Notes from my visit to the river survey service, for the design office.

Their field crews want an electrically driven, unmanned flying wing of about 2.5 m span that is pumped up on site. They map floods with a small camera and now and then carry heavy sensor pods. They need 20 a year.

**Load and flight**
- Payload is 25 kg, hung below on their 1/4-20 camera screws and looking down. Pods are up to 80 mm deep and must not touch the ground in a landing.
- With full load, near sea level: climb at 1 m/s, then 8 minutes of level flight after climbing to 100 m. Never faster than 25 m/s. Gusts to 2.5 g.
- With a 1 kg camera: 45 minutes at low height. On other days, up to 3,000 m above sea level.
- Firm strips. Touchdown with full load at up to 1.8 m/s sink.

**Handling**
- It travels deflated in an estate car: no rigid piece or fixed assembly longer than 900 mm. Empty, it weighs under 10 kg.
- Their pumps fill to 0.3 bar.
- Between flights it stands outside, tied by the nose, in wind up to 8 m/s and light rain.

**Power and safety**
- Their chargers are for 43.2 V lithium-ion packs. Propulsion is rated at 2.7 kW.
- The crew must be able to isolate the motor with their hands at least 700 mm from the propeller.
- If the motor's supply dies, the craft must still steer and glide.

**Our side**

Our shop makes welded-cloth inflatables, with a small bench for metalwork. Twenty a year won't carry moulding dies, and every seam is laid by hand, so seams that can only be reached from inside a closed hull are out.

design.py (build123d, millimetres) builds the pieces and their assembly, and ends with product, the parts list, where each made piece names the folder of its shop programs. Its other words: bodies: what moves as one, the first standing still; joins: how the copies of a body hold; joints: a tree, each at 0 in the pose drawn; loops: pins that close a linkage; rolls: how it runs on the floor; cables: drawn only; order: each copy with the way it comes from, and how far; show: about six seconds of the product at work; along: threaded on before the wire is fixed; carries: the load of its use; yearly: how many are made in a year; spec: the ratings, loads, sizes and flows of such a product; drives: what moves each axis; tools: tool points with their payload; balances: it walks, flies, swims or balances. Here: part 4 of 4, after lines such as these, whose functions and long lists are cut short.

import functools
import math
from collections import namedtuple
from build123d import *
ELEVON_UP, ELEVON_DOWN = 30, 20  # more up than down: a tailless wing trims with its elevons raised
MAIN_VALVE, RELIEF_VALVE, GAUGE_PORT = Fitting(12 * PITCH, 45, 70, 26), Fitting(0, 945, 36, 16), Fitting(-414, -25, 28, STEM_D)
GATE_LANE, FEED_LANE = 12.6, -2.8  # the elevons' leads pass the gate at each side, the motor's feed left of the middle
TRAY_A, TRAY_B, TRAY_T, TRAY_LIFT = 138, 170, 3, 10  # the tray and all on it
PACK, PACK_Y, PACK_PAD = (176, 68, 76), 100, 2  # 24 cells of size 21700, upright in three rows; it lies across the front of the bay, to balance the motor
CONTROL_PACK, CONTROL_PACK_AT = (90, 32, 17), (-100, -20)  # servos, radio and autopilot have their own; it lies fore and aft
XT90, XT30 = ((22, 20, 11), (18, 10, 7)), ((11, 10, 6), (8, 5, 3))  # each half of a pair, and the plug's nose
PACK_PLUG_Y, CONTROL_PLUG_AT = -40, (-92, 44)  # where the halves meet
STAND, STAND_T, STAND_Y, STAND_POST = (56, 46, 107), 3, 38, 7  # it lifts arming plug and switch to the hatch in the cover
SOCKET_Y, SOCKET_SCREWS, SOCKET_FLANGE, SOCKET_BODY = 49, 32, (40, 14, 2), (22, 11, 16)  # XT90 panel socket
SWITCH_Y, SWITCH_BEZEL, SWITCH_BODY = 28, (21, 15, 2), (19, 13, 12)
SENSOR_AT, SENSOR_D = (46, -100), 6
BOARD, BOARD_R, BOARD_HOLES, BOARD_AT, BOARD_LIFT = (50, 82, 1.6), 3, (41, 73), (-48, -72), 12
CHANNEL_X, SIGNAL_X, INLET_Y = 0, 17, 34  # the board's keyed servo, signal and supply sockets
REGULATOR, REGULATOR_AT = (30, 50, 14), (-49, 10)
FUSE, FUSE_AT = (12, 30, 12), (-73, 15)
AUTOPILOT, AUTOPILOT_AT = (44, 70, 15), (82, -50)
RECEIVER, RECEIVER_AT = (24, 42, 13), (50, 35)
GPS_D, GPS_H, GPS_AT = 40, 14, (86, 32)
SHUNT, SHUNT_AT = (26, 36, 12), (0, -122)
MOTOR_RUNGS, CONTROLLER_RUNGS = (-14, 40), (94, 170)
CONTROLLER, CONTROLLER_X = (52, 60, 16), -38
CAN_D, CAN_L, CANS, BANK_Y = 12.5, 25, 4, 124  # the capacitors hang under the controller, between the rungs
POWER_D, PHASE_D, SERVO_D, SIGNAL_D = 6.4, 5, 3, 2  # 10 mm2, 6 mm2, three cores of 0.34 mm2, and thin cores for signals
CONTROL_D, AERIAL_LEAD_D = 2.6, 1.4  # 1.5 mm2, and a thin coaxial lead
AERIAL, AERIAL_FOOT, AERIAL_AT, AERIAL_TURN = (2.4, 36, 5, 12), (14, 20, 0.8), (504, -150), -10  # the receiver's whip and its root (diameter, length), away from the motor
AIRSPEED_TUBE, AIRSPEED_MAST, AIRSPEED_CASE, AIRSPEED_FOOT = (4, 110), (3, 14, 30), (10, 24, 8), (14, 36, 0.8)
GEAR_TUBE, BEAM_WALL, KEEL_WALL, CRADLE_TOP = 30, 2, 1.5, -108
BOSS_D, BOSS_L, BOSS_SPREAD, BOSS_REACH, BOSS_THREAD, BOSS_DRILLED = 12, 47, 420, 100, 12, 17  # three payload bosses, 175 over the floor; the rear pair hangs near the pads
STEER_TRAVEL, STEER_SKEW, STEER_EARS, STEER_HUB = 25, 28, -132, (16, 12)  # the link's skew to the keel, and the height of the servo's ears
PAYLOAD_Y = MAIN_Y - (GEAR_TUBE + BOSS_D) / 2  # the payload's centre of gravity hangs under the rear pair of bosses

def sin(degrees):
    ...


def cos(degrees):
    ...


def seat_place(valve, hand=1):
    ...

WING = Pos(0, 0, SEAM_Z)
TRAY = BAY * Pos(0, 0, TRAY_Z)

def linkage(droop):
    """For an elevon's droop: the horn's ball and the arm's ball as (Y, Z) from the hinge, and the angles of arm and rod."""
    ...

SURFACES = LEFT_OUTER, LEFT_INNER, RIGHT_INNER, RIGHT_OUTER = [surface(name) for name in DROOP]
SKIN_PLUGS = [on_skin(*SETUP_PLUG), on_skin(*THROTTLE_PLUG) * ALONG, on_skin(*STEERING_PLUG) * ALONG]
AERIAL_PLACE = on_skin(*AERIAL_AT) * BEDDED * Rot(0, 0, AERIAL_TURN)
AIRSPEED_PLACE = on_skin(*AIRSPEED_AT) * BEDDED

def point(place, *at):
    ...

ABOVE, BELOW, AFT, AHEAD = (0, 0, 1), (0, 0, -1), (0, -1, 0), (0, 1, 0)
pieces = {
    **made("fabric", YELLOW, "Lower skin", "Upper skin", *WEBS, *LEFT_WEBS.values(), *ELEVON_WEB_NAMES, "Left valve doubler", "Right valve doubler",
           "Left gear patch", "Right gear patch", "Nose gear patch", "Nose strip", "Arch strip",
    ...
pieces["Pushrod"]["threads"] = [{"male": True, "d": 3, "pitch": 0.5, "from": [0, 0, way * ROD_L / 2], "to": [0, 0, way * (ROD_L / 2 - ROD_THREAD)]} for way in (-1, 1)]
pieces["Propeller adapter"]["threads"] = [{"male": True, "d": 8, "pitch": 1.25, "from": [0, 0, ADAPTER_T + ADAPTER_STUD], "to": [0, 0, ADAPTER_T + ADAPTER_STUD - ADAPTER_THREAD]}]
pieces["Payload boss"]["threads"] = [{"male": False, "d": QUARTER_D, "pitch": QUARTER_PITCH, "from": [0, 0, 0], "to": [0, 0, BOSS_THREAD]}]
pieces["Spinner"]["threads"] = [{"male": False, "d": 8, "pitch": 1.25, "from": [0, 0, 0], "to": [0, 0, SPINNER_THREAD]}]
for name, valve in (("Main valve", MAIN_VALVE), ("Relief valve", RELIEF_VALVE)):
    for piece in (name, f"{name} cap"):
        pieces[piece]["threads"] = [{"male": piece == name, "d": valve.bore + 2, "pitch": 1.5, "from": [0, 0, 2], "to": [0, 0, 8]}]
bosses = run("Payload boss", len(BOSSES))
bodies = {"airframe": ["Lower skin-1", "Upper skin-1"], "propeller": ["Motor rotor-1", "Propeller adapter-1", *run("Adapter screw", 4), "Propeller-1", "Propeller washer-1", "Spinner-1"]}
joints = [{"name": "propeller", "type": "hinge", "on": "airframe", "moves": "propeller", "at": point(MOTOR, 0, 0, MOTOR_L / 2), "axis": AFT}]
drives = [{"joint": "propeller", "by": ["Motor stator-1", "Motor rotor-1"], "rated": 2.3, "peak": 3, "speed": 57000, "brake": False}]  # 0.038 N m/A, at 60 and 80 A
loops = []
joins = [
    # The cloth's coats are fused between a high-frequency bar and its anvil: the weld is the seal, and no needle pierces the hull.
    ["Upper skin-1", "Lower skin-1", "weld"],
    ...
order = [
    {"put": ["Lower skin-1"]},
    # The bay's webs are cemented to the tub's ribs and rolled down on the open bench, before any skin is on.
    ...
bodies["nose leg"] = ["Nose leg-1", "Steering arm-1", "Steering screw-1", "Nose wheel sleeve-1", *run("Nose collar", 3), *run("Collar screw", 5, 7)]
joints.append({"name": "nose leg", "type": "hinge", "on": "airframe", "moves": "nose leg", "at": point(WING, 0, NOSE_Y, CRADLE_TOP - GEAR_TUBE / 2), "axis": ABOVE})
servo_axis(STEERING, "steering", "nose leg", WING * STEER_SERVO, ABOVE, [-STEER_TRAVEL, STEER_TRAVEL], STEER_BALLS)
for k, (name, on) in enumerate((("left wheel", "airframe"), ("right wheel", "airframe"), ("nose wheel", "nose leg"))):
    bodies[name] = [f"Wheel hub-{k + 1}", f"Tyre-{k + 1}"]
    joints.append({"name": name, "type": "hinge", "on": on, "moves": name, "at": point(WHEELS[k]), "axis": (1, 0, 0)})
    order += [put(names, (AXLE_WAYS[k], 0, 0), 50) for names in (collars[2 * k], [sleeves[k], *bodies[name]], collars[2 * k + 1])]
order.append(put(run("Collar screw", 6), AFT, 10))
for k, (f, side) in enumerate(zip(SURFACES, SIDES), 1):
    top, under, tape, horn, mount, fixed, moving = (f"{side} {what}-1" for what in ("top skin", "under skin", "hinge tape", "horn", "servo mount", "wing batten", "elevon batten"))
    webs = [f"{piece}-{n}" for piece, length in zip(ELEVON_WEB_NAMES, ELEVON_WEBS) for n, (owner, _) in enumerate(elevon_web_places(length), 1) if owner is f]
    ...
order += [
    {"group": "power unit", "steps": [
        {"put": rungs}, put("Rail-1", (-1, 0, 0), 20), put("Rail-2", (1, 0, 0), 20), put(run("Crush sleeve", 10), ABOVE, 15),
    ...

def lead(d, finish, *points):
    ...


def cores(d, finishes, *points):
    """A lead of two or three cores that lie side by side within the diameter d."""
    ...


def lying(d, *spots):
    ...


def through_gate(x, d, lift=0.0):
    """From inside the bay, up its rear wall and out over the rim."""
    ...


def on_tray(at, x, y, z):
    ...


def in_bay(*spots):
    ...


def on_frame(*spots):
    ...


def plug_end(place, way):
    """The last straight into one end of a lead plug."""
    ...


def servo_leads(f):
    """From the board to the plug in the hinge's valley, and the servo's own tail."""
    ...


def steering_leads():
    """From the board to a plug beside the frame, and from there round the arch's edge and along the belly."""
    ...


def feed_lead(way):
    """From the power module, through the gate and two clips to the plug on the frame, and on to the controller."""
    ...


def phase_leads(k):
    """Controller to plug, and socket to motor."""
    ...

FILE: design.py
# Rails: 43.2 V (50.4 charged), 60 A (80 A peak) from the main pack, for the motor alone. 7.4 V from the control pack, through its plug, a 15 A fuse and the main switch
#        to the regulator, which gives 6 V, 10 A (20 A peak) to the servo board and 5 V, 3 A to the autopilot. With the motor's supply dead, it still glides under control.
# Motor: pack plug -> arming plug (plus) -> 60 V power module (80 A fuse, shunt) -> feed plug -> 60 V speed controller -> phase plug. Every plug bears 90 A.
#        1880 uF on the controller's input pads hold the long feed's ripple to 1.3 V, so that it sees 52 V at most.
#        The feed is 10 mm2 silicone wire, 6 W/m at 60 A and some 25 K warm in still air; it lies open to the wind, in two clips.
#        The controller's throttle and set-up leads end in plugs beside the frame.
# Servos: J2 left outer, J3 left inner, J4 right inner, J5 right outer and J7 steering, on the servo board, each with its fuse -> a three-core lead -> a plug -> the servo.
#        Their potentiometers are inside.
# Autopilot: feeds and reads the receiver, the satellite receiver, the shunt, the pressure sensor and the airspeed sensor; gives pulses to the speed controller and to the servo board's J6
#        (pin 1 steering, 2 right outer, 3 right inner, 4 left inner, 5 left outer).
# Stop: the arming plug cuts the motor, and the main switch all else. Both stand in the cover's hatch, under a rain cap that a hand pulls off.
# The thin leads are held to the skin by strips of tape, and all end in the plugs that their units are sold with
PALE, RED, DARK = "#f3e3b4 rubber", "red rubber", "black rubber"
THREE = [RED, DARK, "#e0762a rubber"]  # plus, ground and signal
controller_rear, controller_front = (sum(CONTROLLER_RUNGS) / 2 + way * CONTROLLER[1] / 2 for way in (-1, 1))
pack_rear, board_top = PACK_Y - PACK[1] / 2, BOARD_LIFT + BOARD[2]
pack_in, pack_out = (PACK_PLUG_Y + way * XT90[0][1] for way in (1, -1))
cups, tags = STAND[2] - SOCKET_BODY[2] - 5, STAND[2] - SWITCH_BODY[2] - 6  # the heights of the arming socket's and the switch's terminals
cables = [
    *(lead(POWER_D, finish, *in_bay((x, pack_rear, 30), (x, pack_rear - 20, 30), (x, 15, 18), (x, pack_in + 10, 6), (x, pack_in, 6))) for x, finish in ((-5, RED), (5, DARK))),
    lead(POWER_D, DARK, *in_bay((5, pack_out, 6), (5, SHUNT_AT[1] + SHUNT[1] / 2, 6))),

    lead(POWER_D, RED, *in_bay((-5, pack_out, 6), (-5, pack_out - 17, 13), (-5, pack_out - 24, 30), (-5, pack_out - 17, 47), (-5, pack_out, 54), (-5.5, SOCKET_Y - 24, cups - 26),
                               (-5.5, SOCKET_Y - 7, cups - 19), (-5.5, SOCKET_Y, cups - 2), (-5.5, SOCKET_Y, cups))),
    lead(POWER_D, RED, *in_bay((5.5, SOCKET_Y, cups), (5.5, SOCKET_Y, cups - 2), (5.5, SOCKET_Y - 7, cups - 19), (5.5, SOCKET_Y - 24, cups - 26), (5, -70, 54), (3, -104, 42)),
         *(on_tray(SHUNT_AT, 0, 6, SHUNT[2] + rise) for rise in (5, 0))),
    *(cable for way in (-1, 1) for cable in feed_lead(way)),
    *(lead(CONTROL_D, finish, *on_frame(*((CONTROLLER_X + x, BANK_Y + CAN_L / 2 + 9 * sin(angle), -9 * cos(angle)) for angle in range(0, 91, 30))))
      for x, finish in ((-(CAN_D + 0.5) / 2, RED), ((CAN_D + 0.5) / 2, DARK))),
    *(cable for k in range(3) for cable in phase_leads(k)),
    *cores(SIGNAL_D, [PALE] * 2, on_tray(AUTOPILOT_AT, -12, -AUTOPILOT[1] / 2, 8), on_tray(AUTOPILOT_AT, -14, -AUTOPILOT[1] / 2 - 14, 12), *in_bay((28, -150, 10), (7, -164, 22)),
           *through_gate(4.9, SIGNAL_D), *lying(SIGNAL_D, (12, 404), (56, 345), (74, 285)), *plug_end(SKIN_PLUGS[1], 1)),
    *cores(SIGNAL_D, [PALE] * 2, *plug_end(SKIN_PLUGS[1], -1)[::-1], *on_frame((58, 212, 0), (20, 196, 14), (-14, 178, 10), (-19, controller_front, 8))),
    *cores(SIGNAL_D, THREE, *on_frame((CONTROLLER_X - CONTROLLER[0] / 2, 152, 6), (-82, 158, 5)), *lying(SIGNAL_D + 8, (-112, 162), (-138, 161)), *plug_end(SKIN_PLUGS[0], 1)),
    *(cable for f in SURFACES for cable in servo_leads(f)),
    *steering_leads(),
    *(lead(CONTROL_D, finish, *(on_tray(CONTROL_PLUG_AT, x, y, 3) for y in (CONTROL_PACK_AT[1] + CONTROL_PACK[0] / 2 - CONTROL_PLUG_AT[1], -XT30[0][1]))) for x, finish in ((2.5, RED), (-2.5, DARK))),
    lead(CONTROL_D, RED, *(on_tray(CONTROL_PLUG_AT, 10.7 - 8.2 * cos(angle), XT30[0][1] + 8.2 * sin(angle), 3 + angle / 60) for angle in range(0, 181, 30)), on_tray(FUSE_AT, 0, FUSE[1] / 2, 6)),
    lead(CONTROL_D, DARK, *(on_tray(CONTROL_PLUG_AT, x, XT30[0][1] + y, z) for x, y, z in ((-2.5, 0, 3), (-2, 3, 3.5), (2, 9, 8), (12, 10, 13), (28, 5, 12))),
         *(on_tray(REGULATOR_AT, -6, REGULATOR[1] / 2 + run_on, 7) for run_on in (10, 0))),
    lead(CONTROL_D, RED, *(on_tray(FUSE_AT, x, -FUSE[1] / 2 - y, z) for x, y, z in ((0, 0, 6), (0, 3, 6.5), (0, 9, 11), (1, 11, 20))),
         *in_bay((-64, 4, 48), (-40, SWITCH_Y - 1, 70), (-16, SWITCH_Y, 74), (-6.5, SWITCH_Y, 78), (-3.5, SWITCH_Y, tags - 3), (-3.5, SWITCH_Y, tags))),
    lead(CONTROL_D, RED, *in_bay((3.5, SWITCH_Y, tags), (3.5, SWITCH_Y, tags - 8), (-6, SWITCH_Y + 3, 70), (-28, 40, 58), (-42, 50, 26)),
         *(on_tray(REGULATOR_AT, 6, REGULATOR[1] / 2 + run_on, z) for run_on, z in ((10, 10), (0, 7)))),
    *cores(6, [RED, DARK], *(on_tray(REGULATOR_AT, 0, -15, REGULATOR[2] + rise) for rise in (0, 16)), on_tray(BOARD_AT, -3, INLET_Y + 16, board_top + 33),
           *(on_tray(BOARD_AT, -5, INLET_Y, board_top + rise) for rise in (18, 0))),
    *cores(SIGNAL_D, [RED, DARK], on_tray(REGULATOR_AT, REGULATOR[0] / 2, -15, 7), *in_bay((-24, -6, 11), (-8, -9, 25), (14, -15, 25), (44, -28, 10)), on_tray(AUTOPILOT_AT, -AUTOPILOT[0] / 2, 20, 8)),
    lead(4, DARK, on_tray(AUTOPILOT_AT, -AUTOPILOT[0] / 2, -20, 9), *in_bay((42, -74, 12), (14, -90, 20), (-8, -99, 29), (-20, -97, 41), (-29, -84, 46)),
         *(on_tray(BOARD_AT, SIGNAL_X, 0, board_top + rise) for rise in (20, 0))),  # seven cores in one sheath
    *cores(SIGNAL_D, THREE, on_tray(SHUNT_AT, SHUNT[0] / 2, 0, 6), point(TRAY, 40, -128, 7), point(TRAY, 78, -126, 8), *(on_tray(AUTOPILOT_AT, 10, -AUTOPILOT[1] / 2 - run_on, 8) for run_on in (14, 0))),
    *cores(SIGNAL_D, THREE, on_tray(SENSOR_AT, 0, 0, 8 - TRAY_LIFT - TRAY_T), on_tray(SENSOR_AT, 0, 0, 6), on_tray(SENSOR_AT, 14, -2, 20), on_tray(AUTOPILOT_AT, -2, -AUTOPILOT[1] / 2 - 14, 14), on_tray(AUTOPILOT_AT, 0, -AUTOPILOT[1] / 2, 8)),
    *cores(SIGNAL_D, THREE, on_tray(RECEIVER_AT, 0, -RECEIVER[1] / 2, 7), on_tray(RECEIVER_AT, 1, -RECEIVER[1] / 2 - 8, 7), on_tray(AUTOPILOT_AT, -13, AUTOPILOT[1] / 2 + 8, 7), on_tray(AUTOPILOT_AT, -12, AUTOPILOT[1] / 2, 7)),
    *cores(SIGNAL_D, THREE, on_tray(GPS_AT, 0, -GPS_D / 2, 7), on_tray(GPS_AT, 1, -GPS_D / 2 - 10, 7), on_tray(AUTOPILOT_AT, 9, AUTOPILOT[1] / 2 + 10, 7), on_tray(AUTOPILOT_AT, 10, AUTOPILOT[1] / 2, 7)),
    *cores(SIGNAL_D, [PALE] * 3, *(on_tray(AUTOPILOT_AT, -8, -20, AUTOPILOT[2] + rise) for rise in (0, 14)), *in_bay((46, -108, 62), (14, -138, 75)),
           *through_gate(-GATE_LANE, SIGNAL_D, SERVO_D + 0.5)[4:],
           *lying(SIGNAL_D, (-32, 421), (-80, 406), (-132, 376), (-184, 352), (-230, 336), (-276, 324), (-322, 314), (-368, 305), (-414, 297), (-460, 289)),
           *(point(AIRSPEED_PLACE, AIRSPEED_CASE[0] / 2 + run_on, 0, AIRSPEED_CASE[2] / 2) for run_on in (6, 0))),
    lead(AERIAL_LEAD_D, "#f5dc1e rubber", *(on_tray(RECEIVER_AT, -8, -RECEIVER[1] / 2 - run_on, 9) for run_on in (0, 8)), *in_bay((36, -40, 34), (24, -130, 60)),
         *through_gate(GATE_LANE, AERIAL_LEAD_D, SERVO_D + 0.5)[3:],
         *lying(AERIAL_LEAD_D + 1, (32, 421), (80, 406), (132, 376), (150, 300), (160, 220), (184, 150), (230, 100), (276, 62), (322, 28), (368, -6), (414, -62), (450, -118), (474, -142)),
         *(point(AERIAL_PLACE, -AERIAL[3] / 2 - run_on, 0, AERIAL[2] / 2) for run_on in (6, 0))),  # coaxial
]


def steer(*droops):
    """The servo angles that set the four elevons, left to right."""
    return {f"{f.name} servo": round(linkage(droop)[2] - linkage(f.droop)[2], 1) for f, droop in zip(SURFACES, droops)}


product = {
    "name": "Inflatable flying wing",
    "yearly": 20,
    "pieces": pieces,
    "bodies": bodies,
    "joins": joins,
    "joints": joints,
    "loops": loops,
    "drives": drives,
    "rolls": {"along": AHEAD, "wheels": [["left wheel", "Tyre-1"], ["right wheel", "Tyre-2"], ["nose wheel", "Tyre-3"]]},
    "balances": True,
    # With 25 kg aboard it weighs 333 N, and its 1.88 m2 have 46 N of drag at 22 m/s (CD0 0.04). There the propeller gives 65 N at 9500 rpm and 2.3 N m: it climbs at 1.2 m/s.
    # Level flight takes 42 A: the pack's usable 8 Ah last 11 minutes.
    # Loaded, its centre of gravity is at y = 340 and 115 under the seam; the neutral point is at 317, and the low load adds 30 to that margin.
    # Margin, load and the high thrust line pitch it down with 26 N m in the climb, which 10 of the elevons' 30 degrees hold (13 at 20 m/s). The nose lifts at 17 m/s.
    "tools": [{"on": "Keel-1", "at": point(WING, 0, PAYLOAD_Y, CRADLE_TOP - BOSS_L), "payload_kg": 25}],
    "carries": [{"on": bosses, "newtons": 245}],
    "cables": cables,
    "order": order,
    "show": [{"move": {**steer(-20, -20, 20, 20), "steering servo": STEER_TRAVEL, "propeller": 360}, "seconds": 1},
             {"move": {**steer(20, 20, -20, -20), "steering servo": -STEER_TRAVEL, "propeller": 1080}, "seconds": 1.2},
             {"move": {**steer(0, 0, 0, 0), "steering servo": 0, "propeller": 2520}, "seconds": 0.8},
             {"move": {**steer(*[-ELEVON_UP] * len(SURFACES)), "propeller": 5760, "roll": 700}, "seconds": 2, "steady": True},
             {"move": {**steer(0, 0, 0, 0), "propeller": 7200, "roll": 900}, "seconds": 1}],
    "spec": {"grams": 7700, "size": [2500, None, None], "volts": 43.2, "watts": 2700,
             "mates": [[name, "1/4-20"] for name in bosses],
             "flows": [{"of": "air", "bar": 0.3, "in": point(seat_place(MAIN_VALVE), 0, 0, -20), "out": point(seat_place(RELIEF_VALVE), 0, 0, -20), "bore": 10}]},
}
